We service customers' electronic modules, and our technicians spend hours a day loading them into test racks by hand. I want to build our own machine for it, as we do with the rest of our field kit: a six-axis handling arm with an adaptive two-finger gripper that picks, carries and places. The trays stand round the arm and face it, each behind a raised lip and under a shelf. We need one this year.

It carries 1 kg besides its gripper, reaches at least 900 mm from the shoulder axis to the fingertips, turns 300° on its base, and every joint does 45°/s. Modules are up to 75 mm wide and often uneven. Grip them with 50 N, and don't drop them when the power goes. Upper arm and forearm pass between uprights, so neither section may exceed 125 x 155 mm, and cables mustn't snag. One person lifts it, so 25 kg at most. It works indoors, IP20, for about 6,000 hours. It bolts to our bench by four M8 on a 120 mm square, and the tool side is ISO 9409-1-50-4-M6. The cabinet exists: 48 V, 380 W for the arm, CAN, and a two-channel stop button. On a stop the arm stays where it is, and a technician can then free a joint by hand. Boards and fuses come out with the arm bolted down. Make it black, like our other kit.

Aim for €35,000 in parts and outside work. We have welding, sheet metal, lathes, mills, a plastics corner and an electronics bench, and the usual suppliers for castings, mouldings, printing, gears, grinding, heat treatment, plating and circuit boards.

# The design

## What the racks ask of the arm

The worst case is the arm stretched level with 1 kg in the gripper. My mass budget beyond the shoulder is upper arm 4.8 kg, forearm 2.8, wrist link 1.7, wrist 1.1 and gripper 1.0. Times their distances, plus the payload at 1.02 m, that is a little over 6 kg·m, so J2 holds about 60 N m. Reaching 45°/s in 0.4 s adds about 12 N m.

The trays face the arm, so the hand never needs to yaw out of the arm's vertical plane. It does need to come in over a lip and under a shelf. J1 therefore turns the base, J2 to J5 are four parallel pitch axes, and J6 rolls the tool. Three pitch axes would set position and tilt; the fourth lets the elbow choose its height.

## Main choices

| Choice | Taken | Rejected, and why |
|---|---|---|
| Joint support | Forks alternate with boxes; a second bearing on each pitch drive | One-sided joints: J1's 110 N m peak tilts J2's single 10 mm wide bearing. A second one 71 mm away makes it a pair of 1.5 kN forces |
| Gearing | Strain wave | Planetary: 0.25° of backlash is 4.5 mm at 1,036 mm |
| J2 gear | Size 25, 160:1 | 100:1: the motor gives 0.74 × 100 × 0.7 = 52 N m, under 60. Size 32: about 109 mm across; with the 22 mm that housing and screws add here, a 131 mm link, over 125 |
| Links | Milled plates under printed covers | Castings or mouldings: tooling for one arm |
| Grip | Worm drive | Spur gears: they open without power unless braked |

The upper arm is bent 35° at 230 mm. Its axes lie 331 mm apart, the forearm's 335 and the wrist link's 106. With 264 mm from J5 to the open fingertips, the reach is 1,036 mm.

## Six joints from three drive sizes

Each drive is a module that runs on the bench: output flange, crossed roller bearing, gear, frameless motor on a hollow shaft, brake (except on J6), encoders. J1 to J3 share one size and J4 and J5 another, which saves set-ups and spares. Figures are N m at the joint; motors count at 70 % efficiency.

| Joint | Needs | Gear, rated / peak | Motor, rated / peak | Brake |
|---|---|---|---|---|
| J1 | 12 | 47 / 110 | 52 / 112 | 62 |
| J2 | 60 + 12 | 75 / 123 | 83 / 179 | 99 |
| J3 | 28 + 4 | 47 / 110 | 52 / 112 | 62 |
| J4 | 8.4 + 0.7 | 16 / 37 | 21 / 42 | 14 |
| J5 | 4.3 + 0.4 | 16 / 37 | 21 / 42 | 14 |
| J6 | under 1 | 5.4 / 19 | 7 / 21 | none |

J2's 75 N m is the gear's limit for the mean load; its nominal torque is 47. Held at 60 N m and half speed, the wave generator lasts 7,000 × (47/60)³ × 2,000/600 = 11,000 h.

Four Ø4 dowels on a 77 mm circle carry J2's peak into the housing: 123 / 0.0385 / 4 = 800 N each, 64 MPa in shear. Their holes are reamed through spline and housing together, so the two are replaced as a pair.

J1 stops on a steel arm against a pin, J2 and J3 on rubber, J4 and J5 on pins in grooves. J6 has only the controller's limits.

## Links that close into boxes

The upper arm's 5 mm and 4 mm plates are screwed to four milled webs by sixteen M4 a side. A fan tray, held by twelve M3, shuts the service window, so the box stays closed in torsion. The forearm is two 8 mm plates, 79 mm apart on six spacers and two stop bars.

## Fingers that wrap and hold

One worm turns two sectors of 55-tooth wheels. Its lead angle is atan(0.8/16) = 2.9°, so it holds without power while friction stays above 0.05. Each finger is a five-bar linkage. A spring keeps the tip straight until the inner link meets the work; then the tip curls in. At 3 N m per crank and a lever of at most 46.7 mm, each pad presses with at least 64 N while the tip is straight.

## Materials and processes for one arm

| Pieces | Material | Process |
|---|---|---|
| Floor plate, deck, posts | Steel S235 | Milled, turned, blackened |
| Link plates, cheeks, webs, turntable | Aluminium 6061 | Milled, anodised black |
| Drive housings | Aluminium 6061 | Turned, then milled |
| Output flanges, rotor shafts | 42CrMo4 | Turned; shafts ground |
| J1 stop arm | 42CrMo4 | Milled |
| Covers, walls, doors, base shell | PA12 | Powder printed, painted black |
| Connector panel | Aluminium 5052 | Laser-cut |
| Worm; wheels | 16MnCr5; phosphor bronze | Turned, hardened, ground; milled, hobbed |
| Finger links | Aluminium 6061 | Milled, hard-anodised |
| Pads, buffers | NBR | Laser-cut |

Milling asks for flat plates with open pockets; printing asks for 2.5 mm walls on the large covers and inserts where screws are undone often. Gear sets, bearings, motors, brakes, encoders, seals, fans and connectors are bought.

## Power and cables through moving joints

An interface board splits the 48 V into four rails: motors, gate drivers with the gripper, brakes, and logic. The stop button drops two relays in series. They cut the gate drivers and brakes, so the brakes close, and they turn off the motor rail. A separate feed to the brake rail alone lets a technician free one joint at a time.

A 4 mm trunk rises through a fixed tube in J1's hollow shaft into a clock spring of 2.7 turns, so base rotation only bends it. At J2 to J5 it crosses each axis between a guide on the drive and a clamp on the fork, under the covers. From wrist to gripper a 6 mm cordset runs outside in a loop, because J6's hollow shaft is too small for it.

## Putting it together and getting back in

Drives are built first. Then come the base frame with its boards and J1, the shell, the turntable, upper arm, the forearm's rear plate, the wrist link, the forearm's front plate, wrist, gripper, trunk and covers. A Ø4 gauge pin sets the zero of J1 to J5.

The base boards slide out on sleds once both side doors are off. J2's and J3's boards come out behind the fan tray, and J4's and J5's on a drawer. J6's lies under the rear wrist cover, and the gripper's comes out with the palm.

## Check against the brief

| Target | Verdict |
|---|---|
| 1 kg at 45°/s | Met by calculation at every joint if the mass budget holds; J2 is tightest, 72 N m while speeding up against 75, and has to be worked out again with J6's brake and wider shaft |
| Reach 900 mm | Met: 1,036 mm with the gripper open |
| Base turn 300° | Met: 350° |
| Lip and shelf | To be tested at the racks; the hand can't yaw |
| 75 mm, 50 N | Met with straight tips: 85 mm, 64 N; the force with curled tips is to be tested |
| Hold work without power | To be tested; vibration or thin grease may lower the friction |
| Section 125 x 155 mm | Met: forearm 111 x 138, upper arm 110 x 134 at its bend, over the vents |
| Cables don't snag | Missed at the wrist: the loop is outside. Before release J6 needs a hollow shaft wide enough for the gripper's cable; its size and weight have to be worked out, as J2 has only 3 N m to spare |
| 25 kg | Met on the budget: 19 kg, to be weighed |
| 48 V, 380 W | Not shown yet: the joints' needs all together take 103 W / 0.7 = 147 W at full speed and the other rails at most 64 W, which leaves 169 W for heat in the motors. That heat has to be worked out from their windings' resistance |
| IP20 | To be tested; vent holes are 3.3 mm, fan guards 9 mm |
| 6,000 h | J2's gear meets it by calculation at half speed on average; stretched out at full speed all the time it would last 5,600 h. The trunk's flex life is to be tested |
| Bench and tool faces | Met; the floor plate's holes are threaded M8, so the bolts come from under the bench |
| Stays put on a stop; freed by hand | Met for J1 to J5; missed for J6, which has no brake and can roll if the load is off centre. The wider J6 must get a small spring-applied one and sit further from J5, as its encoder's cap clears the wrist link by only 1.5 mm. The model still has the old J6, with the narrow shaft, no brake and the shorter distance from J5. The arm must be supported before a pitch joint is freed. In case it isn't, the joint's driver must close the brake again as soon as the encoder shows more than 10°/s, which is 0.18 m/s at the fingertips of the stretched arm. The model has no such speed watch yet; how far the stretched, loaded arm drops is to be tested before the technicians get it |
| Boards and fuses out, arm bolted down | Met; changing J1 or the base shell means lifting the arm off its turntable |
| Black | Met on covers and links; some screws, the sockets, the finger pins, the bronze wheels and the forearm's stop bars are still bright. The bars must be anodised black, and you have to tell us whether the rest may stay as it is |
| €35,000 | Not costed; shared drive sizes and no tooling serve it, but the parts list must be priced before we order |
| One this year | Open: no piece waits for tooling, but suppliers have to give delivery times, first of all for the gear sets with our flanges |

design.py (build123d, millimetres) builds the pieces and their assembly, and ends with product, the parts list, where each made piece names the folder of its shop programs. Its other words: bodies: what moves as one, the first standing still; joins: how the copies of a body hold; joints: a tree, each at 0 in the pose drawn; stops: copies that meet at the end of a range; loops: pins that close a linkage; couples: gears, screws, belts and cables; springs: their two ends; cables: drawn only; order: each copy with the way it comes from, and how far; show: about six seconds of the product at work; stands: false if it is held, hung or bolted down; mounted: what a wall, door or bench holds; yearly: how many are made in a year; spec: the ratings, loads, sizes and flows of such a product; drives: what moves each axis; tools: tool points with their payload; unit: two parts of one bought reducer or screw. Part 1 of 5:

FILE: design.py
"""Every link is drawn in a frame of its own: origin on its first axis, X along the link, Z toward the viewer.
Forks (shoulder, forearm, wrist) alternate with boxes (upper arm, wrist link); each box holds two drives."""

from collections import defaultdict
from functools import cache
from math import acos, asin, atan, atan2, cos, degrees, dist, hypot, pi, radians, sin, sqrt, tan
from types import SimpleNamespace

from build123d import *


def polar(radius, angle, centre=(0, 0)):
    return (centre[0] + radius * cos(radians(angle)), centre[1] + radius * sin(radians(angle)))


def ring_of(diameter, count, start=0):
    return [polar(diameter / 2, start + 360 * k / count) for k in range(count)]


def both_sides(*points):
    return [(x, side * y) for x, y in points for side in (1, -1)]


def mirrored(point):
    return [point, (-point[0], point[1])]


def corners(x, y, centre=(0, 0)):
    return [(centre[0] + i * x, centre[1] + j * y) for i in (1, -1) for j in (1, -1)]


def turned_by(point, angle, centre=(0, 0)):
    """A point given from that centre, in axes turned by the angle."""
    return polar(hypot(*point), degrees(atan2(point[1], point[0])) + angle, centre)


# ---------------------------------------------------------------- axes and pose
SHOULDER_HEIGHT = 227
UPPER_LENGTH, KNEE_LENGTH, KNEE_BEND = 230, 115, -35
FORE_LENGTH = 335
LINK_LENGTH = 106
UPPER_ANGLE, FORE_ANGLE, LINK_ANGLE, WRIST_ANGLE, HAND_ROLL = 98, -29, -90, -90, 4
SWING = {"J1": 175, "J2": 90, "J3": 105, "J4": 95, "J5": 90, "J6": 175}  # each way from the stretched arm
OVERRUN = {"J1": 1, "J2": 2, "J3": 1, "J4": 2, "J5": 1}  # from the controller's limit to the stop or buffer
GAUGE_PIN, GAUGE_ANGLE = 4, 112.5  # mastering: a gauge pin passes two reamed holes, which bear no load, at each joint's zero
KNEE = (UPPER_LENGTH, 0)
ELBOW = polar(KNEE_LENGTH, KNEE_BEND, KNEE)
ORIGIN = [(0, 0)]

# ---------------------------------------------------------------- fits and holes
GAP = 1.5  # between links
LEAD_IN = 0.5
EDGE_BREAK = 0.3  # the programs take it off the edges of the links' plates, cheeks and blocks; it isn't drawn
SLIP, PRESS, GLUE = 0.03, 0.015, 0.04  # on the diameter
SNUG = 0.02  # the play of what centres a rotor, a wave generator or an encoder ring; each is sized to its mate
DRIVEN = 0.02  # by which a through hole is reamed under the stop pin that it alone holds
K5, M7 = 0.005, 0.01  # a ball bearing's interference on its shaft and in its housing
RUN = 0.06  # of a pin in a finger's link; hard anodising takes 0.025 of it
FLOAT = 0.1  # where a thin plate goes over two drives at once
SHIM, NIP = 0.2, 0.02  # a crossed roller is up to 0.1 narrow, so each of its rings has a shim that is picked to suit; the outer one is nipped
WAVE_SPRING = 0.7  # its fitted height, behind the rear rotor bearing
PRINT_PLAY, PRINT_HOLE = 0.2, 0.4  # a side; and what a screw's hole in a printed cover is wider
PITCH = {2: 0.4, 2.5: 0.45, 3: 0.5, 4: 0.7, 5: 0.8, 6: 1, 8: 1.25}
CLEAR = {2: 2.4, 2.5: 2.9, 3: 3.4, 4: 4.5, 5: 5.5, 6: 6.6}
CAP_HEAD = {2: 3.8, 2.5: 4.5, 3: 5.5, 4: 7, 5: 8.5, 6: 10}
SUNK_HEAD = 2.24  # ISO 10642, times the thread
BEARINGS = {"MR74": (4, 7, 2.5), "MR85": (5, 8, 2.5), "688": (8, 16, 5), "6800": (10, 19, 5), "6701": (12, 18, 4), "6803": (17, 26, 5), "6709": (45, 55, 6), "6713": (65, 80, 7)}


# ---------------------------------------------------------------- drives
RING_HEIGHT, RING_SCREW = 3.2, 2  # of a magnet ring's hub, and its set screw


def drive_size(**sizes):
    """One size of joint drive. Z runs from the output flange's face to the encoders."""
    s = SimpleNamespace(**sizes)
    s.z_face = GAP + s.plate
    s.z_roller = GAP + s.seal[2] + 1
    s.z_cup = s.z_roller + s.roller[2]
    s.z_motor = s.z_cup + s.gear_length
    s.z_spline = s.z_motor - s.tooth_width
    s.z_tube_seal = s.z_cup + s.boss_height + s.flange_screw + 0.5
    s.z_shaft = s.z_tube_seal + s.tube_seal[2] + 0.2
    s.z_rotor_seal = s.z_motor + 1
    s.z_front_bearing = s.z_rotor_seal + s.rotor_seal[2] + 0.5
    s.z_web = s.z_front_bearing + BEARINGS[s.bearing][2]
    s.z_stator = s.z_motor + 8
    s.z_tail = s.z_stator + s.stator[2] + 2
    s.z_rear_bearing = s.z_tail - 1.5
    s.z_ties = s.z_tail + s.tail_flange
    s.z_spring = s.z_rear_bearing + BEARINGS[s.bearing][2]
    s.z_brake = s.z_tail + 5
    s.z_encoder = s.z_brake + s.brake_length
    s.z_ring = s.z_encoder + 0.5 + (RING_HEIGHT if s.brake_length else 2)
    s.z_head = s.z_ring + 2.3
    s.z_tube_bearing = s.z_ring + 0.5
    s.z_hub_end = s.z_tube_bearing + BEARINGS[s.tube_bearing][2]
    s.z_end = s.z_hub_end + 0.4 + RING_HEIGHT
    s.z_hub_screw, s.z_ring_screw = s.z_ring - RING_HEIGHT / 2, s.z_end - RING_HEIGHT / 2
    s.rotor_ring, s.output_ring = s.brake_circle - 7, s.brake_circle - 8
    s.z_rotor = s.z_stator + (s.stator[2] - s.rotor[2]) / 2
    s.shaft, s.bearing_seat = BEARINGS[s.bearing][0], BEARINGS[s.bearing][1] + SNUG
    s.idler_seat = s.idler and BEARINGS[s.idler][1] - M7
    s.shaft_shoulder, s.shaft_end = s.shaft + 2.5, s.shaft - 1
    s.hub = s.ring_seat + 1.5
    s.sleeve = s.cup + 6
    s.o_ring = s.cup + 5
    s.flange_holes = ring_of(s.flange_circle, 6, 30)
    s.flange_pin_at, s.cup_pin_at = [(s.flange_circle / 2, 0)], [(-s.flange_circle / 2, 0)]
    s.z_cup_pin = s.z_cup + s.boss_height - s.cup_pin_length
    s.tie_holes = ring_of(s.tie_circle, s.ties, 180 / s.ties)
    s.spline_pins, s.z_spline_pin = ring_of(s.tie_circle, s.spline_pin[0], 360 / s.ties if s.idler else 0), s.z_spline - s.spline_pin[2] / 2
    s.brake_holes, s.guide_holes = ring_of(s.brake_circle, 3, 60), ring_of(s.brake_circle, 3, 35)
    s.stop_at, s.mount_holes = (around := ring_of(s.mount_circle, s.ties))[:1], around[1:]
    return s


# seals, roller, stator, rotor, tube: bore, outside, length; spline_pin: count, diameter, length; torque, amps: the motor's rating and peak
# The gear sets are ordered with these flanges, hubs, hole circles and dowel holes, those of the circular spline 0.2 small; stock sets differ by a millimetre or two.
LARGE = drive_size(  # J1, J2, J3
    size=25, plate=5, housing=92, spigot=70, rim=3, seal=(50, 58, 4), roller=(40, 65, 10),
    spline=85, cup=63, gear_length=17, tooth_width=7, boss=44, boss_height=3, pilot=20,
    flange_screw=5, flange_circle=31, flange_pin=4, cup_screw_length=10, cup_pin_length=8,
    ties=8, tie_screw=3, tie_circle=77, tie_length=50, spline_pin=(4, 4, 12), mount_screw=4, mount_circle=82, stop_pin=5, gauge_radius=48,
    stator=(42, 68, 20), rotor=(30, 41, 13), bearing="6803", shaft_bore=13, tube=(10, 12),
    rotor_seal=(17, 23, 3), tube_seal=(12, 16, 3), tube_bearing="6701", hub_bore=15, ring_seat=20, ring_screw_length=8,
    tail_flange=4, tail=(60, 70), idler="6713", z_idler=79, z_tail_end=87, cable_slot=18, z_trunk=98.3, throat=15,
    brake=48, brake_length=14, brake_screw=2.5, brake_circle=42, brake_screw_length=25,
    torque=(0.74, 1.6), amps=(3, 6.5), brake_torque=0.62, grams=dict(spline=130, cup=55, wave=60, roller=150, stator=240, rotor=55, brake=150))
MEDIUM = drive_size(  # J4, J5
    size=17, plate=4, housing=66, spigot=46, rim=2.5, seal=(30, 37, 4), roller=(25, 41, 8),
    spline=62, cup=43, gear_length=12.5, tooth_width=5.5, boss=28, boss_height=2.5, pilot=11,
    flange_screw=3, flange_circle=18, flange_pin=2.5, cup_screw_length=8, cup_pin_length=6,
    ties=6, tie_screw=2.5, tie_circle=56, tie_length=40, spline_pin=(2, 3, 8), mount_screw=3, mount_circle=56, stop_pin=4, gauge_radius=45,
    stator=(30, 50, 16), rotor=(20, 29, 8), bearing="6800", shaft_bore=6.5, tube=(4, 5),
    rotor_seal=(10, 17, 3), tube_seal=(5, 9, 2), tube_bearing="MR85", hub_bore=7, ring_seat=11, ring_screw_length=5,
    tail_flange=2.5, tail=(41, 49), idler="6709", z_idler=63, z_tail_end=77.5, cable_slot=15, z_trunk=85.5, throat=7,
    brake=32, brake_length=12, brake_screw=2, brake_circle=27, brake_screw_length=22,
    torque=(0.3, 0.6), amps=(2, 4), brake_torque=0.14, grams=dict(spline=58, cup=18, wave=24, roller=50, stator=70, rotor=17, brake=60))
SMALL = drive_size(  # J6: no brake, stop or second support, and it hangs by its rim
    size=14, plate=0, housing=64, spigot=52, rim=6, seal=(25, 32, 4), roller=(20, 36, 8),
    spline=52, cup=35, gear_length=11, tooth_width=5, boss=23, boss_height=2.3, pilot=8,
    flange_screw=2.5, flange_circle=14, flange_pin=2, cup_screw_length=8, cup_pin_length=6,
    ties=4, tie_screw=2.5, tie_circle=46, tie_length=35, spline_pin=(2, 2, 8), mount_screw=3, mount_circle=58,
    stator=(24, 38, 13), rotor=(15, 23, 6), bearing="688", shaft_bore=5, tube=(3, 4),
    rotor_seal=(8, 12, 3), tube_seal=(4, 8, 2), tube_bearing="MR74", hub_bore=5.5, ring_seat=9, ring_screw_length=5,
    tail_flange=3, tail=None, idler=None, cable_slot=8,
    brake=32, brake_length=0, brake_screw=2, brake_circle=27, brake_screw_length=10,
    torque=(0.1, 0.3), amps=(1.3, 4), grams=dict(spline=40, cup=10, wave=14, roller=40, stator=42, rotor=9))
SMALL.mount_holes = ring_of(SMALL.mount_circle, 4, 45)
RATIO = {"J1": 100, "J2": 160, "J3": 100, "J4": 100, "J5": 100, "J6": 100}
PILOT_HEIGHT = 2.5
SHAFT_FLAT = 0.5  # drives the wave generator, the brake's hub and the encoder hub
BRAKE_FLOAT = 0.5  # the end play of the brake's hub, each way
STOP_REACH, STOP_PLAY = 3, 0.2  # of J4's and J5's stop pin into its groove, and beside it
SEAL_RAMP = (1.4, 1.3)  # on the diameter, and its length: the 28 degree lead-in over which the output seal's lip is pushed
LIP_GRIP = 0.6  # on the diameter
REGISTER, SKIRT = 1, 1.5  # how far the tail reaches over the brake, and the encoder head over what it stands on
GUIDE_FLOOR, GUIDE_FOOT, GUIDE_HORN = 1.2, 6.4, 10.5  # the trunk's guide on a drive: its floor, the diameter of its feet and the radius of its horns
GUIDE_SCREW, GUIDE_SEAT = 2, 2.5  # into the brake's back; the height of the seat under each head
TIE_ANGLE, TIE_BAND = 50, (2.5, 1)  # where on the guide's saddle the trunk is tied

# ---------------------------------------------------------------- boards
BOARD = 1.6
DRIVER_SIZE, DRIVER_HOLES = (84, 36), corners(25, 14)  # J1 to J3
WRIST_DRIVER_SIZE, WRIST_DRIVER_HOLES = (64, 36), corners(12, 14.5)  # J4 to J6
INTERFACE_SIZE, INTERFACE_HOLES = (104, 42), corners(48, 17)
GRIP_BOARD_DIAMETER, GRIP_BOARD_HOLES = 62, corners(12, 23.5)
GRIP_BOARD_NOTCH_AT, GRIP_BOARD_NOTCH = (0, -30), 13  # passes the neck socket's lead as the palm slides in
# Where each socket's mouth lies on its board, and the angle at which it faces; None: it faces up
BOARD_SOCKETS = {
    "Driver board": {"bus a": (42, 8.5, 0), "motor": (42, -9, 0), "bus b": (-42, 8.5, 180), "encoder": (-12, 14, None), "brake": (14, 14, None), "fan": (-36, -13, None)},
    "Wrist driver board": {"bus a": (32, 11, 0), "motor": (32, -4.5, 0), "brake": (32, -13, 0), "bus b": (-32, -11, 180), "encoder": (-32, 8, 180)},
    "Interface board": {"bus": (-52, 2, 180), "supply": (45, 5, None), "signal": (32.5, -17, None), "resistor": (46, -7, None)},
    "Gripper board": {"bus": (-22.3, -1, 90), "motor": (0, 24, None)}}
BOARD_SCREW, BOARD_HOLE = 2.5, 2.7
DUMP_SIZE = (21, 16, 5)  # the braking resistor
TRUNK, CLAMP_BAND, CLAMP_REACH = 4, 0.8, 6.5  # the trunk's diameter; its clamps' band, and the way from their screw to it
BEND = 3.3  # a cable's least radius, in diameters
FAN_SIZE, FAN_HEIGHT, FAN_HOLES = 40, 10, corners(16, 16)

# ---------------------------------------------------------------- covers
WALL = 2.5
VENT_DIAMETER, SHOULDER_VENT, VENT_RISE = 48, 44, 5
VENT_RINGS = ((0.85, 20), (0.63, 15), (0.41, 10), (0.18, 5))  # share of the vent's diameter, holes
VENT_HOLE = 3.3
RIM_BOSS, RIM_RECESS = 9, 6.4
FACE_BOSS, FACE_RECESS, FACE_RECESS_DEPTH = 10, 8.2, 1.5

# ---------------------------------------------------------------- base
BASE_WIDTH, BASE_HEIGHT, BASE_EDGE = 160, 134, 18
HATCH_SIZE, HATCH_HEIGHT, HATCH_THICKNESS, HATCH_CORNER, HATCH_OPENING = 74, 54, 3, 5, 58
HATCH_HOLES = corners(33, 33)
EDGE_HOLES, EDGE_HOLE, EDGE_HOLE_HEIGHT = (21, 39, 57), 3, 123  # in the top edge, over the hatch
DOOR_SIZE, DOOR_OPENING, DOOR_HEIGHT, DOOR_HOLES = (120, 106), (104, 95), 57, corners(56, 40)  # a service door in each flank
FLOOR_THICKNESS, FLOOR_WIDTH = 10, 146
FOOT_HOLES, FOOT_PINS = corners(60, 60), [(60, 0), (-60, 0)]  # M8 on a 120 square, two 6 H7
POSTS, POST_DIAMETER = corners(34, 60), 16
DECK_SIZE, DECK_THICKNESS, DECK_TOP = (104, 136), 8, 125
DECK_BOTTOM = DECK_TOP - DECK_THICKNESS
SHELL_SCREW_HEIGHT = 112
J1_FACE = DECK_BOTTOM + LARGE.z_face
J1_STOP_RADIUS, STOP_ARM_HEIGHT, STOP_BLADE = 62, 6, 4  # J1's stop pin stands at the rear of the deck
J1_GAUGE = [(0, -52)]
TURNTABLE_SEAT = J1_FACE + STOP_ARM_HEIGHT
# Each of the base's boards lies on a sled: its place, size and holes, and how far aside the lugs at the sled's ends stand
SLEDS = {"Driver": ((0, 31), DRIVER_SIZE, DRIVER_HOLES, 0), "Interface": ((0, -30), INTERFACE_SIZE, INTERFACE_HOLES, -16)}
SLED_FLOOR, SLED_HEIGHT, SLED_LUG = 2, 5, (7, 10)  # a lug's reach and width
DUMP_AT, FLOOR_CLAMP = (62, -12), (51, 6.5)  # the screws of the braking resistor and of the trunk's clamp
CORE_TUBE, CORE_FOOT, CORE_TOP = (6, 8), 21.5, 138  # the fixed tube in J1's hollow shaft: bore and outside
ANCHOR_SIZE, ANCHOR_FOOT, ANCHOR_SCREWS = (34, 16, 18), -6, [(-11, 0), (-21, 0)]  # holds that tube on the floor plate
ANCHOR_TOP = FLOOR_THICKNESS + ANCHOR_SIZE[2]
ANCHOR_SET_SCREW, ANCHOR_RECESS = (CORE_FOOT + ANCHOR_TOP) / 2, 4
SOCKETS, SOCKET_THREAD = [(0, 14), (0, -12)], 16  # power, signal

# ---------------------------------------------------------------- shoulder
ARM_RADIUS = 53.5
BOX_HALF = 38  # half the upper arm's depth
FORK_INSIDE, CHEEK = BOX_HALF + GAP, 8
FORK_OUTSIDE = FORK_INSIDE + CHEEK
TURNTABLE_BOTTOM, TURNTABLE_TOP = BASE_HEIGHT + GAP, 167
TURNTABLE_HUB, TURNTABLE_WEB, TURNTABLE_POCKET = 50, 11, 46
# The trunk's clock spring lies on a spool that the base holds, in a well that turns with the shoulder
WELL, COIL_HEIGHT, COIL_DRUM, COIL_TURNS = 76, 163, 16, 2.7  # COIL_DRUM: to the trunk's middle
COIL_OUTSIDE = (WELL - TRUNK) / 2
SPOOL_FLANGE, SPOOL_GAP, SPOOL_BORE, SPOOL_FOOT = 1.5, TRUNK + 0.6, TRUNK + 1, 132.5
SPOOL_WAY = [(0, 0, 135), (-3, -3, 144.4), (-4.8, -8.8, 150.8), (11.8, -9.4, COIL_HEIGHT + 0.2), (COIL_DRUM, 0, COIL_HEIGHT)]  # arcs of R12.5 from the tube to the drum
WELL_FLOOR, WELL_NOTCH = COIL_HEIGHT - SPOOL_GAP / 2 - SPOOL_FLANGE - 0.7, 14
COIL_EXIT = 218  # where the trunk leaves the well on a tangent
COIL_START = COIL_EXIT - 360 * COIL_TURNS
# J2 runs out on four rubber pads under the edges of the upper arm's plates
BUFFER_AT, BUFFER_SIZE, BUFFER_HEIGHT = 39, (24, 5.5), 10
BUFFER_FLOOR = round(SHOULDER_HEIGHT - ARM_RADIUS - (BUFFER_AT + BUFFER_SIZE[0] / 2) * tan(radians(OVERRUN["J2"])) - BUFFER_HEIGHT, 1)
SHOULDER_FOOT = TURNTABLE_BOTTOM - SHOULDER_HEIGHT
CHEEK_SCREWS, CHEEK_PINS = both_sides((-83, 35), (-70, 35)), both_sides((-76.5, 45))
CHEEK_PORT = Pos(COIL_HEIGHT - SHOULDER_HEIGHT, 11.3) * Rot(0, 0, 90)
SHOULDER_CLAMP = (-46.5, -CLAMP_REACH)  # the screw of the trunk's clamp
SHOULDER_COVER_HEIGHT, SHOULDER_COVER_EDGE = 16.5, 13
SHOULDER_RIM = [polar(46.5, a) for a in (0, 72, -72)] + both_sides((-64, 46.5))
SHOULDER_FOOT_SCREWS = both_sides((-85, 22.5))

# ---------------------------------------------------------------- upper arm
LID = 4
LOWER_VENT = (107, 0)
UPPER_VENTS = [LOWER_VENT, KNEE]
OVAL_RADIUS, OVAL_HEIGHT, OVAL_EDGE = 52.5, 24, 16
OVAL_RIM = [polar(47, a, KNEE) for a in (0, 72, -72)] + [polar(47, 180 + a, LOWER_VENT) for a in (0, 72, -72)] + both_sides(((LOWER_VENT[0] + KNEE[0]) / 2, 47))
# Four webs close the two plates to a box. Each: the run that it stands in, its side, and its posts along that run
WEB_OFFSET, WEB_THICKNESS, WEB_SKIN, WEB_POST, WEB_RELIEF = 41, 8, 2.5, 9, 1
LOWER_RUN, KNEE_RUN, LOWER_POSTS = Pos(), Pos(*KNEE) * Rot(0, 0, KNEE_BEND), [47 + 39 * k for k in range(5)]
WEBS = {"Outer web": (LOWER_RUN, 1, LOWER_POSTS + [233]), "Inner web": (LOWER_RUN, -1, LOWER_POSTS),
        "Outer knee web": (KNEE_RUN, 1, [-3, 24, 82]), "Inner knee web": (KNEE_RUN, -1, [24, 82])}
WEB_VENTS, WEB_VENT = [(x, y) for x in (177.5, 189.5) for y in (-19.5, -6.5, 6.5, 19.5)], 9  # behind the side window
UPPER_GAP = 2 * BOX_HALF - LARGE.plate - LID
SIDE_WINDOW_AT, SIDE_WINDOW = 191, (28, 50)
AIR_HOLE = 38
GUARD_HOLE, GUARD_CIRCLE, GUARD_HOLES = 9, 29, 8  # under each fan: a finger can't pass them
SERVICE_WINDOW, TRAY_RADIUS, TRAY = 34, 41, 4  # the window over the drivers and the tray that shuts it: radii, thickness
TRAY_SCREWS = [polar(37.5, a + turn, vent) for vent, turn in zip(UPPER_VENTS, (180, 0)) for a in (40, -40)] + both_sides(*[(111.5 + 38 * k, 37.5) for k in range(4)])
UPPER_DRIVERS = [Pos(110, 8) * Rot(0, 0, 180), Pos(226, -6) * Rot(0, 0, -25)]
FAN_LEADS, GROMMET_HOLE = [(LOWER_VENT[0] + 34, 15), (KNEE[0] - 34, 0)], 9

# ---------------------------------------------------------------- forearm
FORE_RADIUS, FORE_COVER_HEIGHT, FORE_COVER_EDGE = 55.5, 16.5, 14
FORE_SEAM, SEAM_GAP = 170, 0.8
SEAM_SCREW = (8.3, 22.5)  # from the seam, from the middle


def fore_half_screws(length, side_screw):
    """Rim screws and seam screws of one half of the forearm's cover, from its axis."""
    return [polar(49.5, 180 + a) for a in (0, 70, -70)] + both_sides((side_screw, 49.5)), both_sides((length - SEAM_SCREW[0], SEAM_SCREW[1]))


ELBOW_HALF, WRIST_HALF = (FORE_SEAM, 60), (FORE_LENGTH - FORE_SEAM, 65)  # length, side screws
FORE_RIM, FORE_SEAM_SCREWS = (a + [(FORE_LENGTH - x, y) for x, y in b] for a, b in zip(fore_half_screws(*ELBOW_HALF), fore_half_screws(*WRIST_HALF)))
FORE_SPACERS, FORE_SPACER_DIAMETER = both_sides((104, 43), (181, 43), (252, 43)), 12
FORE_SHELL = (95, 268)
FORE_POCKETS, FORE_POCKET_WIDTH, FORE_POCKET_DEPTH = ((52, 152), (188, 294)), 70, 5.5
FRONT_POCKETS = ((68, 152), (188, 267))  # shorter, to leave land for the trunk's clamps
FORE_CLAMPS = [(x, -CLAMP_REACH) for x in (62, FORE_SEAM, FORE_LENGTH - 62)]  # their screws
# J3 runs out on rubber rings, which meet the edges of the upper arm's plates; their two bars stand in sockets of the forearm's plates
BAR_DIAMETER, BAR_SOCKET, BAR_OFFSET, BUFFER_RING = 12, 2, 43, (24, 6)
BAR_ANGLE = radians(180 - SWING["J3"] - OVERRUN["J3"])
STOP_BARS = both_sides((round((ARM_RADIUS + BUFFER_RING[0] / 2 + BAR_OFFSET * cos(BAR_ANGLE)) / sin(BAR_ANGLE), 1), BAR_OFFSET))

# ---------------------------------------------------------------- wrist link
LINK_HALF, LINK_LID = 30, 3
LINK_END_RADIUS = 53
LINK_WAIST, LINK_WAIST_FROM = 40.5, (70, 86)  # the wall steps in to let the cap of J6's encoder pass
LINK_SPACERS, LINK_SPACER_DIAMETER = both_sides((20, 44), (80, 33)) + [(-46, 0)], 8
LINK_GAP = 2 * LINK_HALF - MEDIUM.plate - LINK_LID
LINK_DRIVERS = Pos(LINK_LENGTH / 2, 0) * Rot(0, 0, 90)
LINK_DOORS = (27.5, 72.5)  # from and to, in both flanks
DOOR_SCREWS, DRAWER_SCREWS, DOOR_FOOT = [(42, 49), (62, 49)], both_sides((LINK_LENGTH / 2, 39)), 6
NAIL_NOTCH = (14, 4)  # in each door's edge
DRAWER_FLOOR, DRAWER_BOSS = 2, 5
HUB_DIAMETER = 66
BEARING_SPACER, SPACER_PLAY = 48, 0.2  # the ring behind J4's second support: its outside diameter and its end play

# ---------------------------------------------------------------- wrist
WRIST_INSIDE, WRIST_CHEEK = LINK_HALF + GAP, 7
WRIST_OUTSIDE = WRIST_INSIDE + WRIST_CHEEK
WRIST_RADIUS, WRIST_LENGTH, WRIST_FOOT = 50, 75.5, 42.5
WRIST_COVER_RADIUS, WRIST_COVER_FOOT, WRIST_COVER_HEIGHT, WRIST_COVER_EDGE = 48.5, 42, 21, 12
WRIST_RIM = [polar(42, 180 + a) for a in (0, 74, -74)] + both_sides((70.5, 37))
WRIST_FLOOR_TOP = 56
WRIST_FLOOR_SCREWS, WRIST_FLOOR_PINS = both_sides((70, 28.5)), both_sides((61, 25))
WRIST_DUCT, WRIST_DUCT_WIDTH, WRIST_DUCT_DEPTH = 35, 9, 8
PORT, BUSH_WALL = (3, 10.5), 1  # the cables' slots in the cheeks: straight length and width
WRIST_PORTS = both_sides((60, WRIST_DUCT))  # beyond the sweep of the wrist link's plates
WRIST_CLAMP = (44, -CLAMP_REACH)  # the screw of the trunk's clamp
WRIST_DRIVER = Pos(12, 0)
LOOP_DIAMETER = 6
LOOP_SOCKET = (-5, 26)  # in the rear cover's face, behind the sweep of the forearm
LOOP_THREAD, LOOP_FLANGE, LOOP_PLUG = 8, 2.5, (10, 13, 20)  # M8 connectors, IEC 61076-2-104; the angled plug's diameter, height and length
CAP_BASE, CAP_TOP, CAP_HEIGHT, CAP_WALL, CAP_SCREWS = (59, 50), 37, 14, 1.5, [(27, 14), (-27, -14)]  # over J6's encoder
J6_FACE = WRIST_LENGTH + SMALL.z_motor + SMALL.rim
# Tool flange ISO 9409-1-50-4-M6
TOOL_RIM, TOOL_THICKNESS, TOOL_RECESS, TOOL_HOLES, TOOL_PIN = 63, 11, (31.5, 6), ring_of(50, 4, 45), [(0, 25)]
TOOL_FACE = J6_FACE + TOOL_THICKNESS

# ---------------------------------------------------------------- gripper: X across, Y toward the wrist, depths from J5
NECK_DIAMETER, NECK_BORE, NECK_TOP, NECK_END, NECK_WEB = 73, 66, 76.5, 154, 4.5
ZERO_HOLE, ZERO_PIN, J6_STEP = 92, 2, 89  # a screw closes the hole through which a pin sets J6's zero; the step of J6's housing
NECK_PORT = 135
COLLAR_DIAMETER, COLLAR_TOP, COLLAR_SCREW = 78, 143, 149
MOUNT_DIAMETER, MOUNT_TOP, MOUNT_BOTTOM, MOUNT_BOSS = 68, 144, 156, 164
GRIP_MOTOR, GRIP_MOTOR_FACE, GRIP_MOTOR_HOLES, GRIP_SHAFT = (32, 24), 153, ring_of(26, 2), (4, 17)
PALM_SECTIONS = ((154, 75, 75, 36.5), (162, 73, 71, 34), (172, 81, 61, 24), (183, 91, 50, 12), (204, 88, 44, 9))  # depth, width, thickness, corner
THROAT, THROAT_RADIUS = 195, 56
SCALLOP_AT, SCALLOP_RADIUS, SCALLOP_FLOOR = (24, 184), 16, 22
MODULE, WHEEL_TEETH, WORM_PITCH_DIAMETER, PRESSURE_ANGLE, BACKLASH = 0.8, 55, 16, 20, 0.15
WHEEL_WIDTH, WHEEL_SECTOR, WHEEL_PIN = 5.8, (163, 243), (9.5, 0)
GRIP_STOP_RADIUS, GRIP_STOP_ANGLE, GRIP_STOP_PIN, GRIP_STOP_PLAY = 13, 163, 4, 0.2  # a pin from palm plate to palm plate, through a slot in each wheel
WORM_THREAD, WORM_SCREW, WORM_FOOT = (173, 187.5), 167.5, 188.5
WORM_THRUST = (4, 9, 4)  # thrust ball bearing F4-9M, which takes the push of a closing grip
LEAD_ANGLE = degrees(atan2(MODULE, WORM_PITCH_DIAMETER))
CRANK_AT = ((MODULE * WHEEL_TEETH + WORM_PITCH_DIAMETER) / 2, -181)
GRIP_STOP = polar(GRIP_STOP_RADIUS, GRIP_STOP_ANGLE, CRANK_AT)
CRANK_LENGTH, OUTER_LENGTH = 33, 33
HEEL = (17, 6)  # from the inner link's pin to the outer link's
INNER_AT = (CRANK_AT[0] - HEEL[0], CRANK_AT[1] - HEEL[1])
INNER_LENGTH, INNER_ENDS = hypot(CRANK_LENGTH, OUTER_LENGTH), (4.5, 4)
FINGER_WIDTH, TONGUE, INNER_THICKNESS, FINGER_PLAY = 14, 5.8, 3, 0.1
FINGER_PIN, CRANK_PIN, INNER_PIN = 4, 6, 4
CRANK_BRIDGE, TIP_SLOT, TONGUE_ENDS = (13.2, 27), 9.5, (9, 20)
LUG = (8.5, 11.5)  # from and to, under the knuckle: where the outer link bears on the crank's chin
SPRING_DIAMETER, SPRING_WIRE, SPRING_HEIGHT, SPRING_SEAT, SPRING_FREE = 4, 0.6, 4.6, 17.5, 13.5
PAD_FACE, PAD_SIZE, PAD_THICKNESS, TIP_LENGTH = 7, (22, 38), 2, 50
STROKE, CURL, CURL_MOST = 85, 11, 13
CURL_LEAST = 1  # at the lug: each pad toes in by 1.3 degrees, of which the pins' play takes 1 under load, so the tips meet first
INNER_STOP = -29  # a lobe on each palm plate stops the inner link at this angle, 11 degrees short of its dead centre with the heel
PALM_INSIDE, PALM_PLATE = FINGER_WIDTH / 2 + INNER_THICKNESS + 3 * FINGER_PLAY, 7
PALM_SCREWS, BRIDGE_SCREW = corners(22, PALM_INSIDE + PALM_PLATE / 2), (0, -191.3)
PALM_GUARD, PALM_GUARD_SCREWS = (48, 11, 1.5), mirrored((6.2, 0))  # length, width and wall
PALM_GUARD_RADIUS = 51  # it stands 5 into the throat, where the open wheels need the room


# ================================================================ features
FROM_BASE = (Align.CENTER, Align.CENTER, Align.MIN)
FROM_TOP = (Align.CENTER, Align.CENTER, Align.MAX)


def bore(points, diameter, mouth, end, lead=0.0, on=Plane.XY):
    """Holes along the plane's normal from one level to another, with a chamfer at the mouth."""
    with Locations(*[on.location * Pos(x, y, mouth) * Rot(0 if end > mouth else 180, 0, 0) for x, y in points]):
        Cylinder(diameter / 2, abs(end - mouth), align=FROM_BASE, mode=Mode.SUBTRACT)
        if lead:
            Cone(diameter / 2 + lead, diameter / 2, lead, align=FROM_BASE, mode=Mode.SUBTRACT)


def tapped(points, thread, mouth, end, on=Plane.XY):
    """Blind threads, with the tap drill three pitches deeper."""
    bore(points, thread, mouth, end, on=on)
    bore(points, thread - PITCH[thread], mouth, end + 3 * PITCH[thread] * (1 if end > mouth else -1), on=on)


def countersunk(points, thread, mouth, end, on=Plane.XY):
    bore(points, CLEAR[thread], mouth, end, (SUNK_HEAD * thread - CLEAR[thread]) / 2, on)


def chamfered(section):
    """The corners (radius, z) of a turned section given as (diameter, z) or (diameter, z, chamfer)."""
    points, out = [(p[0] / 2, p[1]) for p in section], []
    for k, (corner, point) in enumerate(zip(section, points)):
        if len(corner) == 2:
            out.append(point)
            continue
        for other in (points[k - 1], points[(k + 1) % len(points)]):
            out.append(tuple(a + (b - a) * corner[2] / dist(point, other) for a, b in zip(point, other)))
    return out


def half_section(section):
    with BuildSketch(Plane.XZ) as sketch:
        Polygon(*chamfered(section), align=None)
    return sketch.sketch


def at_level(sketch, z):
    return Pos(0, 0, z) * sketch


def tube_section(inside, outside, start, end, chamfer=0.0):
    edge = (chamfer,) if chamfer else ()
    return [(inside, start), (outside, start, *edge), (outside, end, *edge), (inside, end)]


def turned(section):
    with BuildPart() as part:
        revolve(half_section(section), Axis.Z)
    return part.part


def oval(start, end, radius, end_radius=None):
    """Two circles and their tangents."""
    end_radius = end_radius or radius
    way = degrees(atan2(end[1] - start[1], end[0] - start[0]))
    side = degrees(acos((radius - end_radius) / dist(start, end)))
    a, b, c, d = polar(radius, way + side, start), polar(radius, way - side, start), polar(end_radius, way - side, end), polar(end_radius, way + side, end)
    with BuildSketch() as sketch:
        with BuildLine():
            ThreePointArc(a, polar(radius, way + 180, start), b)
            Line(b, c)
            ThreePointArc(c, polar(end_radius, way, end), d)
            Line(d, a)
        make_face()
    return sketch.sketch


def arch(radius, foot, half_foot):
    """A round head about the origin whose flanks run to a straight foot at x = foot."""
    way = 1 if foot > 0 else -1
    touch = polar(radius, degrees(atan2(half_foot, abs(foot)) + acos(radius / hypot(foot, half_foot))))
    with BuildSketch() as sketch:
        with BuildLine():
            ThreePointArc((way * touch[0], touch[1]), (-way * radius, 0), (way * touch[0], -touch[1]))
            Polyline((way * touch[0], -touch[1]), (foot, -half_foot), (foot, half_foot), (way * touch[0], touch[1]))
        make_face()
    return sketch.sketch


def stop_groove(name, middle):
    """The arc in which the stop pin of J4 or J5 runs; its round ends meet the pin at the overrun."""
    s = MEDIUM
    half = SWING[name] + OVERRUN[name] - degrees(2 * STOP_PLAY / s.mount_circle)
    with BuildSketch() as sketch:
        with BuildLine(mode=Mode.PRIVATE) as path:
            CenterArc((0, 0), s.mount_circle / 2, middle - half, 2 * half)
        SlotArc(path.line.edge(), s.stop_pin + 2 * STOP_PLAY)
    return sketch.sketch


def placed(place, points):
    return [tuple((place * Pos(*p)).position)[:2] for p in points]


def gauge_hole(s, place=Pos(), side=1):
    """Where the mastering pin passes a plate, from the place of the drive's housing at zero; side -1: in a plate that is turned over."""
    return placed(place, [polar(s.gauge_radius, side * GAUGE_ANGLE)])


def output_holes(s, centre, face, back, pin_depth=None):
    """Pilot, screws and dowel by which a plate sits on a drive's output flange."""
    bore([centre], s.pilot, face, back, 0.3)
    bore(placed(Pos(*centre), s.flange_holes), CLEAR[s.flange_screw], face, back)
    bore(placed(Pos(*centre), s.flange_pin_at), s.flange_pin, face, back if pin_depth is None else face + pin_depth)


def mount_holes(s, place, face, back):
    """Seat, countersunk screws and pin by which a plate carries a drive's gear housing."""
    bore(placed(place, ORIGIN), s.spigot, face, back, LEAD_IN)
    countersunk(placed(place, s.mount_holes), s.mount_screw, back, face)
    bore(placed(place, s.stop_at), s.stop_pin, face, back)


def idler_seat(s, centre, back):
    """A bearing seat from z = 0, with a lip behind the outer ring."""
    bore([centre], s.idler_seat, 0, BEARINGS[s.idler][2], LEAD_IN)
    bore([centre], round(s.idler_seat) - 3, 0, back)


# ================================================================ drives
def gear_housing_section(s):
    z_rim, lip = s.z_motor + s.rim, s.seal[1] - 2.5
    step = s.z_face if s.idler else J6_FACE - J6_STEP
    return [(s.seal[1], GAP, LEAD_IN), (s.spigot - SLIP, GAP, LEAD_IN), (s.spigot - SLIP, step), (s.housing, step, LEAD_IN),
            (s.housing, z_rim, 0.3), (s.spline, z_rim, LEAD_IN), (s.spline, s.z_spline), (s.sleeve, s.z_spline, 0.3), (s.sleeve, s.z_cup - 0.2),
            (s.roller[1], s.z_cup - 0.2, LEAD_IN), (s.roller[1], s.z_roller), (lip, s.z_roller), (lip, s.z_roller - 1), (s.seal[1], s.z_roller - 1)]


def make_gear_housing(s):
    """Holds the shaft seal, the crossed roller bearing and the circular spline, whose torque it takes by dowels; their holes are reamed through both pieces at once."""
    with BuildPart() as part:
        revolve(half_section(gear_housing_section(s)), Axis.Z)
        tapped(s.tie_holes, s.tie_screw, s.z_spline, s.z_ties - s.tie_length - 1)
        bore(s.spline_pins, s.spline_pin[1], s.z_spline, s.z_spline_pin)
        if s.idler:
            tapped(s.mount_holes, s.mount_screw, s.z_face, s.z_face + 2 * s.mount_screw + 1)
            bore(s.stop_at, s.stop_pin, s.z_face, s.z_face + s.stop_pin + 1.5)
        else:
            tapped(s.mount_holes, s.mount_screw, s.z_motor + s.rim, s.z_motor + s.rim - 7)
            bore([(0, J6_FACE - ZERO_HOLE)], ZERO_PIN, -s.spigot / 2, 3 - s.spigot / 2, on=Plane.XZ)
    return part.part


def clamp_sleeve_section(s):
    lip, inside, outside, z = s.seal[1] - 2.5, s.cup + 2, s.sleeve - 2 * SLIP, s.z_cup + SHIM
    return [(lip, z), (outside, z, 0.3), (outside, s.z_spline + NIP), (inside, s.z_spline + NIP, 0.3), (inside, z + 1), (lip, z + 1)]


def make_clamp_sleeve(s):
    """The circular spline presses it, through a shim, on the crossed roller's outer ring."""
    with BuildPart() as part:
        revolve(half_section(clamp_sleeve_section(s)), Axis.Z)
    return part.part


def output_flange_section(s):
    pilot, seat, z_shoulder, z_top = s.pilot - SLIP, s.roller[0] + PRESS, s.z_roller - SHIM, s.z_cup + s.boss_height
    return [(s.tube[0], -PILOT_HEIGHT, 0.5), (pilot, -PILOT_HEIGHT, 0.3), (pilot, 0), (s.seal[0], 0, LEAD_IN),
            (s.seal[0], z_shoulder - SEAL_RAMP[1]), (s.seal[0] - SEAL_RAMP[0], z_shoulder), (seat, z_shoulder), (seat, s.z_cup, LEAD_IN),
            (pilot, s.z_cup), (pilot, z_top, 0.3), (s.tube[1], z_top, 0.3), (s.tube[1], s.z_roller), (s.tube[0], s.z_roller)]


def make_output_flange(s):
    """The flexspline's boss lies on its whole back; a shim brings the crossed roller's inner ring flush with it, within 0.01."""
    with BuildPart() as part:
        revolve(half_section(output_flange_section(s)), Axis.Z)
        bore(s.flange_holes, s.flange_screw, 0, s.z_cup)
        bore(s.flange_pin_at, s.flange_pin, 0, 5)
        bore(s.cup_pin_at, s.flange_pin, s.z_cup, s.z_cup_pin)
    return part.part


def return_tube_section(s):
    inside, outside = s.tube[0], s.tube[1] - SNUG
    return [(inside, s.z_roller), (outside - 0.4, s.z_roller), (outside, s.z_roller + 0.8), (outside, s.z_end - 0.8), (outside - 0.4, s.z_end), (inside, s.z_end)]


def make_return_tube(s):
    """Runs back through the rotor shaft, a seal and a bearing, and carries the output encoder's ring."""
    with BuildPart() as part:
        revolve(half_section(return_tube_section(s)), Axis.Z)
    return part.part


def motor_housing_section(s):
    outside, lip, room, z = s.spline - SNUG, s.rotor_seal[1], s.stator[1] - 3, s.z_motor
    return [(s.cup + 2, s.z_rotor_seal), (s.cup + 2, z + 0.8), (s.o_ring + 2, z + 0.8), (s.o_ring + 2, z), (outside, z, 0.3), (outside, s.z_tail, 0.3),
            (s.stator[1], s.z_tail, 0.3), (s.stator[1], s.z_rotor), (room, s.z_rotor), (room, s.z_web),
            (s.bearing_seat, s.z_web, 0.3), (s.bearing_seat, s.z_front_bearing), (lip, s.z_front_bearing), (lip, s.z_rotor_seal, 0.3)]


def cable_slot(s, start):
    """The way of the cables out of a drive, along +X from that radius."""
    with BuildSketch() as sketch:
        with Locations((start + s.housing / 2, 0)):
            RectangleRounded(s.housing, s.cable_slot, 3.5)
    return sketch.sketch


def make_motor_housing(s):
    """Its web holds the rotor's seal and front bearing, which is bonded in and takes the wave generator's thrust both ways; the stator's winding head lies in a groove round them."""
    with BuildPart() as part:
        revolve(half_section(motor_housing_section(s)), Axis.Z)
        revolve(half_section(tube_section(round(s.bearing_seat) + 6, s.stator[1] - 3, s.z_stator - 1, s.z_web)), Axis.Z, mode=Mode.SUBTRACT)
        bore(s.tie_holes, CLEAR[s.tie_screw], s.z_tail, s.z_motor)
        extrude(at_level(cable_slot(s, s.stator[1] / 2 - 5), s.z_tail - 6), amount=6, mode=Mode.SUBTRACT)
    return part.part


def rotor_shaft_section(s, stock=0.0):
    """stock: what is left on the journals and the ends, which are ground in one holding."""
    journal, seat, end, z_hub = s.shaft + K5 + stock, s.rotor[0] - GLUE, s.shaft_end - SNUG + stock, s.z_brake + 0.5
    return [(s.shaft_bore, s.z_shaft), (end, s.z_shaft, 0.3), (end, s.z_motor + 0.2), (journal, s.z_motor + 1.2), (journal, s.z_web),
            (s.shaft_shoulder, s.z_web), (s.shaft_shoulder, s.z_rotor - 1),
            (s.rotor[0] + 3, s.z_rotor - 1), (s.rotor[0] + 3, s.z_rotor), (seat, s.z_rotor), (seat, s.z_rotor + s.rotor[2], 0.3),
            (s.shaft_shoulder, s.z_rotor + s.rotor[2]), (s.shaft_shoulder, s.z_rear_bearing), (journal, s.z_rear_bearing), (journal, z_hub, 0.2),
            (end, z_hub), (end, s.z_ring, 0.3), (s.shaft_bore, s.z_ring)]


def shaft_flat(diameter):
    """What a flat takes off that diameter, toward +X."""
    with BuildSketch() as sketch:
        Circle(diameter / 2 + 0.2)
        split(bisect_by=Plane.YZ.offset(diameter / 2 - SHAFT_FLAT))
    return sketch.sketch


def make_rotor_shaft(s):
    flat = shaft_flat(s.shaft_end - SNUG)
    with BuildPart() as part:
        revolve(half_section(rotor_shaft_section(s)), Axis.Z)
        extrude(at_level(flat, s.z_motor), amount=-s.tooth_width, mode=Mode.SUBTRACT)
        if s.brake_length:
            extrude(at_level(flat, s.z_brake + 1), amount=s.z_ring - s.z_brake, mode=Mode.SUBTRACT)
    return part.part


def encoder_hub_section(s):
    seat, ring, start = BEARINGS[s.tube_bearing][1] - M7, s.ring_seat - SNUG, s.z_encoder + 0.5
    return [(s.shaft_end, start, 0.2), (ring, start, 0.2), (ring, s.z_ring), (s.hub, s.z_ring), (s.hub, s.z_hub_end, 0.2), (seat, s.z_hub_end, 0.2),
            (seat, s.z_tube_bearing), (s.hub_bore, s.z_tube_bearing), (s.hub_bore, s.z_ring), (s.shaft_end, s.z_ring)]

def make_encoder_hub(s):
    """On the rotor shaft's end: it centres the rotor's magnet ring and, by a ball bearing, the return tube.
    Over a brake, the ring's set screw passes it and bears on the shaft's flat, so that hub, ring and bearing slide off as one."""
    with BuildPart() as part:
        revolve(half_section(encoder_hub_section(s)), Axis.Z)
        if s.brake_length:
            bore([(0, s.z_hub_screw)], RING_SCREW + 0.2, s.ring_seat / 2, 0, on=Plane.YZ)
    return part.part


def tail_section(s):
    outside, spigot, z_lip = s.spline - 2 * SLIP, s.stator[1] - SNUG, s.z_spring + WAVE_SPRING
    sliding, lip = BEARINGS[s.bearing][1] + SNUG, BEARINGS[s.bearing][1] - 3
    if s.idler:
        shoulder, seat = s.tail[1] - FLOAT, BEARINGS[s.idler][0] - SLIP
        back = [(shoulder, s.z_ties), (shoulder, s.z_idler, 0.3), (seat, s.z_idler), (seat, s.z_tail_end, LEAD_IN), (s.tail[0], s.z_tail_end, 0.3),
                (s.tail[0], s.z_brake + REGISTER), (s.brake, s.z_brake + REGISTER, 0.3), (s.brake, s.z_brake)]
    else:
        back = [(s.brake - SLIP, s.z_ties), (s.brake - SLIP, s.z_brake, 0.3)]
    return [(sliding, s.z_rear_bearing, 0.3), (spigot, s.z_rear_bearing, 0.3), (spigot, s.z_tail), (outside, s.z_tail, 0.3), (outside, s.z_ties, 0.3),
            *back, (lip, s.z_brake), (lip, z_lip), (sliding, z_lip)]


def make_tail(s):
    """The rear rotor bearing slides in it against a wave spring. It centres the brake, and the fork's second bearing slips on its end."""
    with BuildPart() as part:
        revolve(half_section(tail_section(s)), Axis.Z)
        bore(s.tie_holes, CLEAR[s.tie_screw], s.z_ties, s.z_tail)
        bore(s.brake_holes, s.brake_screw, s.z_brake, s.z_rear_bearing)
        extrude(at_level(cable_slot(s, s.brake / 2 + 1), s.z_rear_bearing), amount=40, mode=Mode.SUBTRACT)
    return part.part


def saddle_frame(s, angle):
    """On the trunk where it bends from a drive's slot (0) into the guide's throat (90), with X toward the bend's centre and Z along it."""
    return Pos(s.throat, 0, s.z_trunk - BEND * TRUNK) * Rot(0, -angle, 0) * Pos(BEND * TRUNK, 0, 0) * Rot(0, 0, 180)


SADDLE_WIDTH, SADDLE_END = TRUNK + 0.4, 28


def make_cable_guide(s):
    """Roofs the encoder. The trunk is tied on its saddle and leaves between two horns, which keep the swing's bend over three diameters."""
    radius, floor, saddle = (s.brake_circle + GUIDE_FOOT) / 2 + 0.3, s.z_trunk - TRUNK / 2, BEND * TRUNK - TRUNK / 2
    with BuildSketch() as disc:
        Circle(radius)
        with Locations((s.throat, 0)):
            Rectangle(radius, SADDLE_WIDTH, align=(Align.MIN, Align.CENTER), mode=Mode.SUBTRACT)
        with Locations((s.throat + 3.5, SADDLE_WIDTH)):
            Rectangle(radius, 2 * radius, align=(Align.MIN, Align.MAX), mode=Mode.SUBTRACT)  # room for the tie
    with BuildPart() as part:
        extrude(at_level(disc.sketch, floor), amount=GUIDE_FLOOR, dir=(0, 0, -1))
        with BuildSketch(Plane.XY.offset(floor)):
            with Locations(*both_sides((s.throat, SADDLE_WIDTH / 2 + GUIDE_HORN + 0.1))):
                Circle(GUIDE_HORN)
            add(disc.sketch, mode=Mode.INTERSECT)
        extrude(amount=TRUNK)
        with Locations(*[(x, y, s.z_head) for x, y in s.guide_holes]):
            Cylinder(GUIDE_FOOT / 2, floor - s.z_head, align=FROM_BASE)
        for width, arc in ((SADDLE_WIDTH, 90 - SADDLE_END), (SADDLE_WIDTH + 2, 9)):  # the saddle, and the barb that keeps the tie on it
            with BuildSketch(Plane(saddle_frame(s, SADDLE_END))) as band:
                with Locations((TRUNK / 2, 0)):
                    Rectangle(GUIDE_FLOOR, width, align=(Align.MIN, Align.CENTER))
            revolve(band.sketch, Axis((s.throat, 0, floor - saddle), (0, -1, 0)), arc)
        bore(s.guide_holes, CLEAR[GUIDE_SCREW], s.z_head, floor)
        bore(s.guide_holes, CAP_HEAD[GUIDE_SCREW] + PRINT_HOLE, s.z_head + GUIDE_SEAT, floor + TRUNK)
    return part.part


# Bought parts of a drive
def circular_spline(s):
    with BuildPart() as part:
        revolve(half_section(tube_section(s.cup + 0.4, s.spline, s.z_spline, s.z_motor, 0.3)), Axis.Z)
        bore(s.tie_holes, CLEAR[s.tie_screw], s.z_motor, s.z_spline)
        bore(s.spline_pins, s.spline_pin[1], s.z_motor, s.z_spline)
    return part.part


def flexspline(s):
    z = s.z_cup + s.boss_height
    with BuildPart() as part:
        revolve(half_section([(s.pilot, s.z_cup), (s.boss, s.z_cup), (s.boss, z - 0.6), (s.cup, z - 0.6, 0.4), (s.cup, s.z_motor), (s.cup - 1.2, s.z_motor), (s.cup - 1.2, z), (s.pilot, z)]), Axis.Z)
        bore(s.flange_holes, CLEAR[s.flange_screw], z, s.z_cup)
        bore(s.cup_pin_at, s.flange_pin, z, s.z_cup)
    return part.part


def wave_generator(s):
    """Its hub holds the seal that runs on the return tube."""
    outside, cam, hub, z = s.cup - 1.5, s.cup * 0.72, s.tube_seal[1] + 4, s.z_motor
    with BuildPart() as part:
        revolve(half_section([(0, s.z_tube_seal), (hub, s.z_tube_seal), (hub, s.z_spline), (cam, s.z_spline), (cam, s.z_spline + 1), (outside - 3, s.z_spline + 1),
                              (outside - 3, s.z_spline), (outside, s.z_spline, 0.3), (outside, z, 0.3), (0, z)]), Axis.Z)
        bore(ORIGIN, s.shaft_end, z, s.z_tube_seal)
        bore(ORIGIN, s.tube_seal[1], s.z_tube_seal, s.z_tube_seal + s.tube_seal[2])
        extrude(at_level(shaft_flat(s.shaft_end), s.z_shaft), amount=z - s.z_shaft)
    return part.part


def roller_ring(s, outer):
    """One ring of the crossed roller bearing, with its vee raceway."""
    inside, outside, width = s.roller
    race, way = (inside + outside) / 2 + (0.4 if outer else -0.4), 1 if outer else -1
    seat, middle = outside if outer else inside, s.z_roller + width / 2
    return turned([(seat, s.z_roller, 0.3), (race, s.z_roller), (race, middle - 2), (race + 4 * way, middle), (race, middle + 2), (race, s.z_cup), (seat, s.z_cup, 0.3)])


def shaft_seal(s):
    inside, outside, width = s.seal
    return turned([(inside + 1, GAP), (outside, GAP), (outside, GAP + width), (outside - 2, GAP + width), (outside - 2, GAP + 1.2), (inside + 3, GAP + 1.2), (inside + 2.6, GAP + 3.4), (inside, GAP + 2.8)])


def lip_seal(size, z):
    """A narrow sealing ring from that level on, with its lip toward the gear's grease; the lip is drawn as it is before the shaft widens it."""
    inside, outside, width = size
    return turned([(inside - LIP_GRIP, z + 0.6), (inside + 1, z + 0.2), (inside + 1.6, z + width - 0.8), (outside - 1.4, z + width - 0.8), (outside - 1.4, z),
                   (outside, z), (outside, z + width), (inside + 0.8, z + width)])


def inner_shim(s):
    return turned(tube_section(s.roller[0] + 0.1, s.seal[0] - 2, s.z_roller - SHIM, s.z_roller))


def outer_shim(s):
    return turned(tube_section(s.seal[1] - 2, s.sleeve - 0.2, s.z_cup, s.z_cup + SHIM))


def wave_spring(s):
    outside = BEARINGS[s.bearing][1]
    return turned(tube_section(outside - 4, outside - 0.2, s.z_spring, s.z_spring + WAVE_SPRING))


def o_ring(s):
    with BuildPart() as part:
        Torus(s.o_ring / 2 + 0.5, 0.5)
    return part.part


def stator(s):
    """Laminations between the two winding heads."""
    (inside, outside, length), start, end = s.stator, s.z_rotor, s.z_rotor + s.rotor[2]
    return turned([(inside + 2, s.z_stator, 1), (outside - 4, s.z_stator, 1), (outside - 4, start), (outside - GLUE, start), (outside - GLUE, end), (outside - 4, end),
                   (outside - 4, s.z_stator + length, 1), (inside + 2, s.z_stator + length, 1), (inside + 2, end), (inside, end), (inside, start), (inside + 2, start)])


def rotor_magnets(s):
    return turned(tube_section(s.rotor[0], s.rotor[1], s.z_rotor, s.z_rotor + s.rotor[2]))


GUIDE_THREAD = 6  # deep


def brake_coil(s):
    """Counter plate, armature and coil; springs clamp the disc between the first two."""
    inside, disc, z = s.shaft_end + 4.6, s.brake_circle - s.brake_screw - 3, s.z_brake
    with BuildPart() as part:
        revolve(half_section([(inside, z), (s.brake - SLIP, z), (s.brake - SLIP, s.z_encoder, 0.3), (inside, s.z_encoder), (inside, z + 4.1), (disc, z + 4.1), (disc, z + 1.9), (inside, z + 1.9)]), Axis.Z)
        bore(s.brake_holes, CLEAR[s.brake_screw], s.z_encoder, z)
        bore(s.guide_holes, GUIDE_SCREW, s.z_encoder, s.z_encoder - GUIDE_THREAD)
    return part.part


def brake_disc(s):
    """Its hub floats on the shaft's flat, between a shoulder and the encoder hub, so that the springs clamp both faces of the disc."""
    hub, disc, z = s.shaft_end + 4, s.brake_circle - s.brake_screw - 3.6, s.z_brake
    start, end = z + 0.5 + BRAKE_FLOAT, s.z_encoder + 0.5 - BRAKE_FLOAT
    with BuildPart() as part:
        revolve(half_section([(s.shaft_end, start), (hub, start), (hub, z + 2), (disc, z + 2), (disc, z + 4), (hub, z + 4), (hub, end), (s.shaft_end, end)]), Axis.Z)
        extrude(at_level(shaft_flat(s.shaft_end), end), amount=end - (z + 1 + BRAKE_FLOAT), dir=(0, 0, -1))
    return part.part


def encoder_socket(s):
    return Rot(0, 0, 120) * Pos(s.brake / 2 - 2.6, 0, s.z_head)


def encoder_head(s):
    """A board on a carrier whose skirt centres it; it reads the rotor's ring below it and the output's above."""
    room, rim, z_board = s.brake_circle - 5, s.brake + 1.6, s.z_head - BOARD
    with BuildPart() as part:
        revolve(half_section([(s.hub + 1.5, z_board), (room, z_board), (room, s.z_encoder), (s.brake, s.z_encoder), (s.brake, s.z_encoder - SKIRT), (rim, s.z_encoder - SKIRT),
                              (rim, z_board), (s.brake, z_board), (s.brake, s.z_head), (s.hub + 1.5, s.z_head)]), Axis.Z)
        with Locations(encoder_socket(s)):
            Box(3.5, 7, 2.9, align=FROM_BASE)
        bore(s.brake_holes, CLEAR[s.brake_screw], s.z_head, s.z_encoder)
        if s.brake_length:
            bore(s.guide_holes, CLEAR[GUIDE_SCREW], s.z_head, s.z_encoder)
    return part.part


def rotor_ring(s):
    with BuildPart() as part:
        revolve(half_section(tube_section(s.ring_seat, s.rotor_ring, s.z_encoder + 0.5, s.z_ring)), Axis.Z)
        if s.brake_length:
            bore([(0, s.z_hub_screw)], RING_SCREW, s.rotor_ring / 2, 0, on=Plane.YZ)
    return part.part


def output_ring(s):
    """A cup that a set screw holds on the return tube; its hub stands on the bearing's inner ring."""
    tube, z_track = s.tube[1], s.z_head + 0.6
    with BuildPart() as part:
        revolve(half_section([(tube, s.z_hub_end), (tube + 0.9, s.z_hub_end), (tube + 0.9, s.z_hub_end + 0.4), (s.hub + 1, s.z_hub_end + 0.4), (s.hub + 1, z_track),
                              (s.output_ring, z_track), (s.output_ring, s.z_end, 0.4), (tube, s.z_end)]), Axis.Z)
        bore([(0, s.z_ring_screw)], RING_SCREW, s.output_ring / 2, 0, on=Plane.YZ)
    return part.part


# ================================================================ covers
def vent_dome(diameter, z):
    """The ball whose cap stands on the level z."""
    radius = (diameter ** 2 / 4 + VENT_RISE ** 2) / (2 * VENT_RISE)
    return radius, z + VENT_RISE - radius


def rounded_slab(outline, height, edge, foot, vents, vent, inset=0.0):
    """The outside of a cover or, with an inset, its room. The edge at x = foot stays square."""
    with BuildPart() as part:
        extrude(outline, amount=height - inset, dir=(0, 0, 1))
        fillet([e for e in part.edges().group_by(Axis.Z)[-1] if foot is None or abs(e.center().X - foot) > 0.01], edge - inset)
        for x, y in vents:
            radius, z = vent_dome(vent, height)
            with Locations((x, y, z)):
                Sphere(radius - inset, arc_size1=degrees(asin((height - inset - 0.5 - z) / (radius - inset))), align=None)
    return part.part


def cover(outline, room_outline, height, edge, rim_screws, recess_floor, face_screws=(), vents=(), vent=VENT_DIAMETER, foot=None, room_foot=None):
    """A printed shell on z = 0 with rounded edges, domed vents and sunk screws."""
    outside = rounded_slab(outline, height, edge, foot, vents, vent)
    with BuildPart() as room:
        add(rounded_slab(room_outline, height, edge, room_foot, vents, vent, WALL))
        bore(rim_screws, RIM_BOSS, 0, height)
        if face_screws:
            bore(face_screws, FACE_BOSS, 0, height)
    with BuildPart() as part:
        add(outside)
        add(room.part, mode=Mode.SUBTRACT)
        bore(rim_screws, CLEAR[3] + PRINT_HOLE, 0, height)
        bore(rim_screws, RIM_RECESS, recess_floor, height + 1)
        if face_screws:
            bore(face_screws, CLEAR[4] + PRINT_HOLE, 0, height)
            bore(face_screws, FACE_RECESS, height - FACE_RECESS_DEPTH, height)
        for centre in vents:
            holes = [p for share, count in VENT_RINGS for p in ring_of(share * vent, count)]
            bore(placed(Pos(*centre), holes), VENT_HOLE * vent / VENT_DIAMETER, height - 2 * WALL, height + 2 * VENT_RISE)
    return part.part


DEEP_RECESS, FORE_RECESS, OVAL_RECESS = 4, 8, 12.5  # floors under the rim screws' heads


def make_shoulder_cover():
    inside, foot = ARM_RADIUS - WALL, SHOULDER_FOOT + WALL
    return cover(arch(ARM_RADIUS, SHOULDER_FOOT, ARM_RADIUS), arch(inside, foot, inside), SHOULDER_COVER_HEIGHT, SHOULDER_COVER_EDGE,
                 SHOULDER_RIM, DEEP_RECESS, SHOULDER_FOOT_SCREWS, ORIGIN, SHOULDER_VENT, SHOULDER_FOOT, foot)


def make_oval_cover():
    return cover(oval(*UPPER_VENTS, OVAL_RADIUS), oval(*UPPER_VENTS, OVAL_RADIUS - WALL), OVAL_HEIGHT, OVAL_EDGE, OVAL_RIM, OVAL_RECESS, vents=UPPER_VENTS)


def forearm_cover(length, side_screw):
    rim, seam = fore_half_screws(length, side_screw)
    foot, inside = length - SEAM_GAP / 2, FORE_RADIUS - WALL
    return cover(arch(FORE_RADIUS, foot, FORE_RADIUS), arch(inside, length, inside), FORE_COVER_HEIGHT, FORE_COVER_EDGE, rim, FORE_RECESS, seam, ORIGIN, foot=foot, room_foot=length)


def make_forearm_elbow_cover():
    return forearm_cover(*ELBOW_HALF)


def make_forearm_wrist_cover():
    return forearm_cover(*WRIST_HALF)


@cache
def make_front_wrist_cover():
    foot = WRIST_LENGTH - WALL
    return cover(arch(WRIST_COVER_RADIUS, WRIST_LENGTH, WRIST_COVER_FOOT), arch(WRIST_COVER_RADIUS - WALL, foot, WRIST_COVER_FOOT - WALL),
                 WRIST_COVER_HEIGHT, WRIST_COVER_EDGE, WRIST_RIM, DEEP_RECESS, foot=WRIST_LENGTH, room_foot=foot)


def make_rear_wrist_cover():
    """The front cover, with a hole for the socket of the gripper's cable"""
    with BuildPart() as part:
        add(make_front_wrist_cover())
        bore([LOOP_SOCKET], LOOP_THREAD + PRINT_HOLE, WRIST_COVER_HEIGHT, 0)
    return part.part
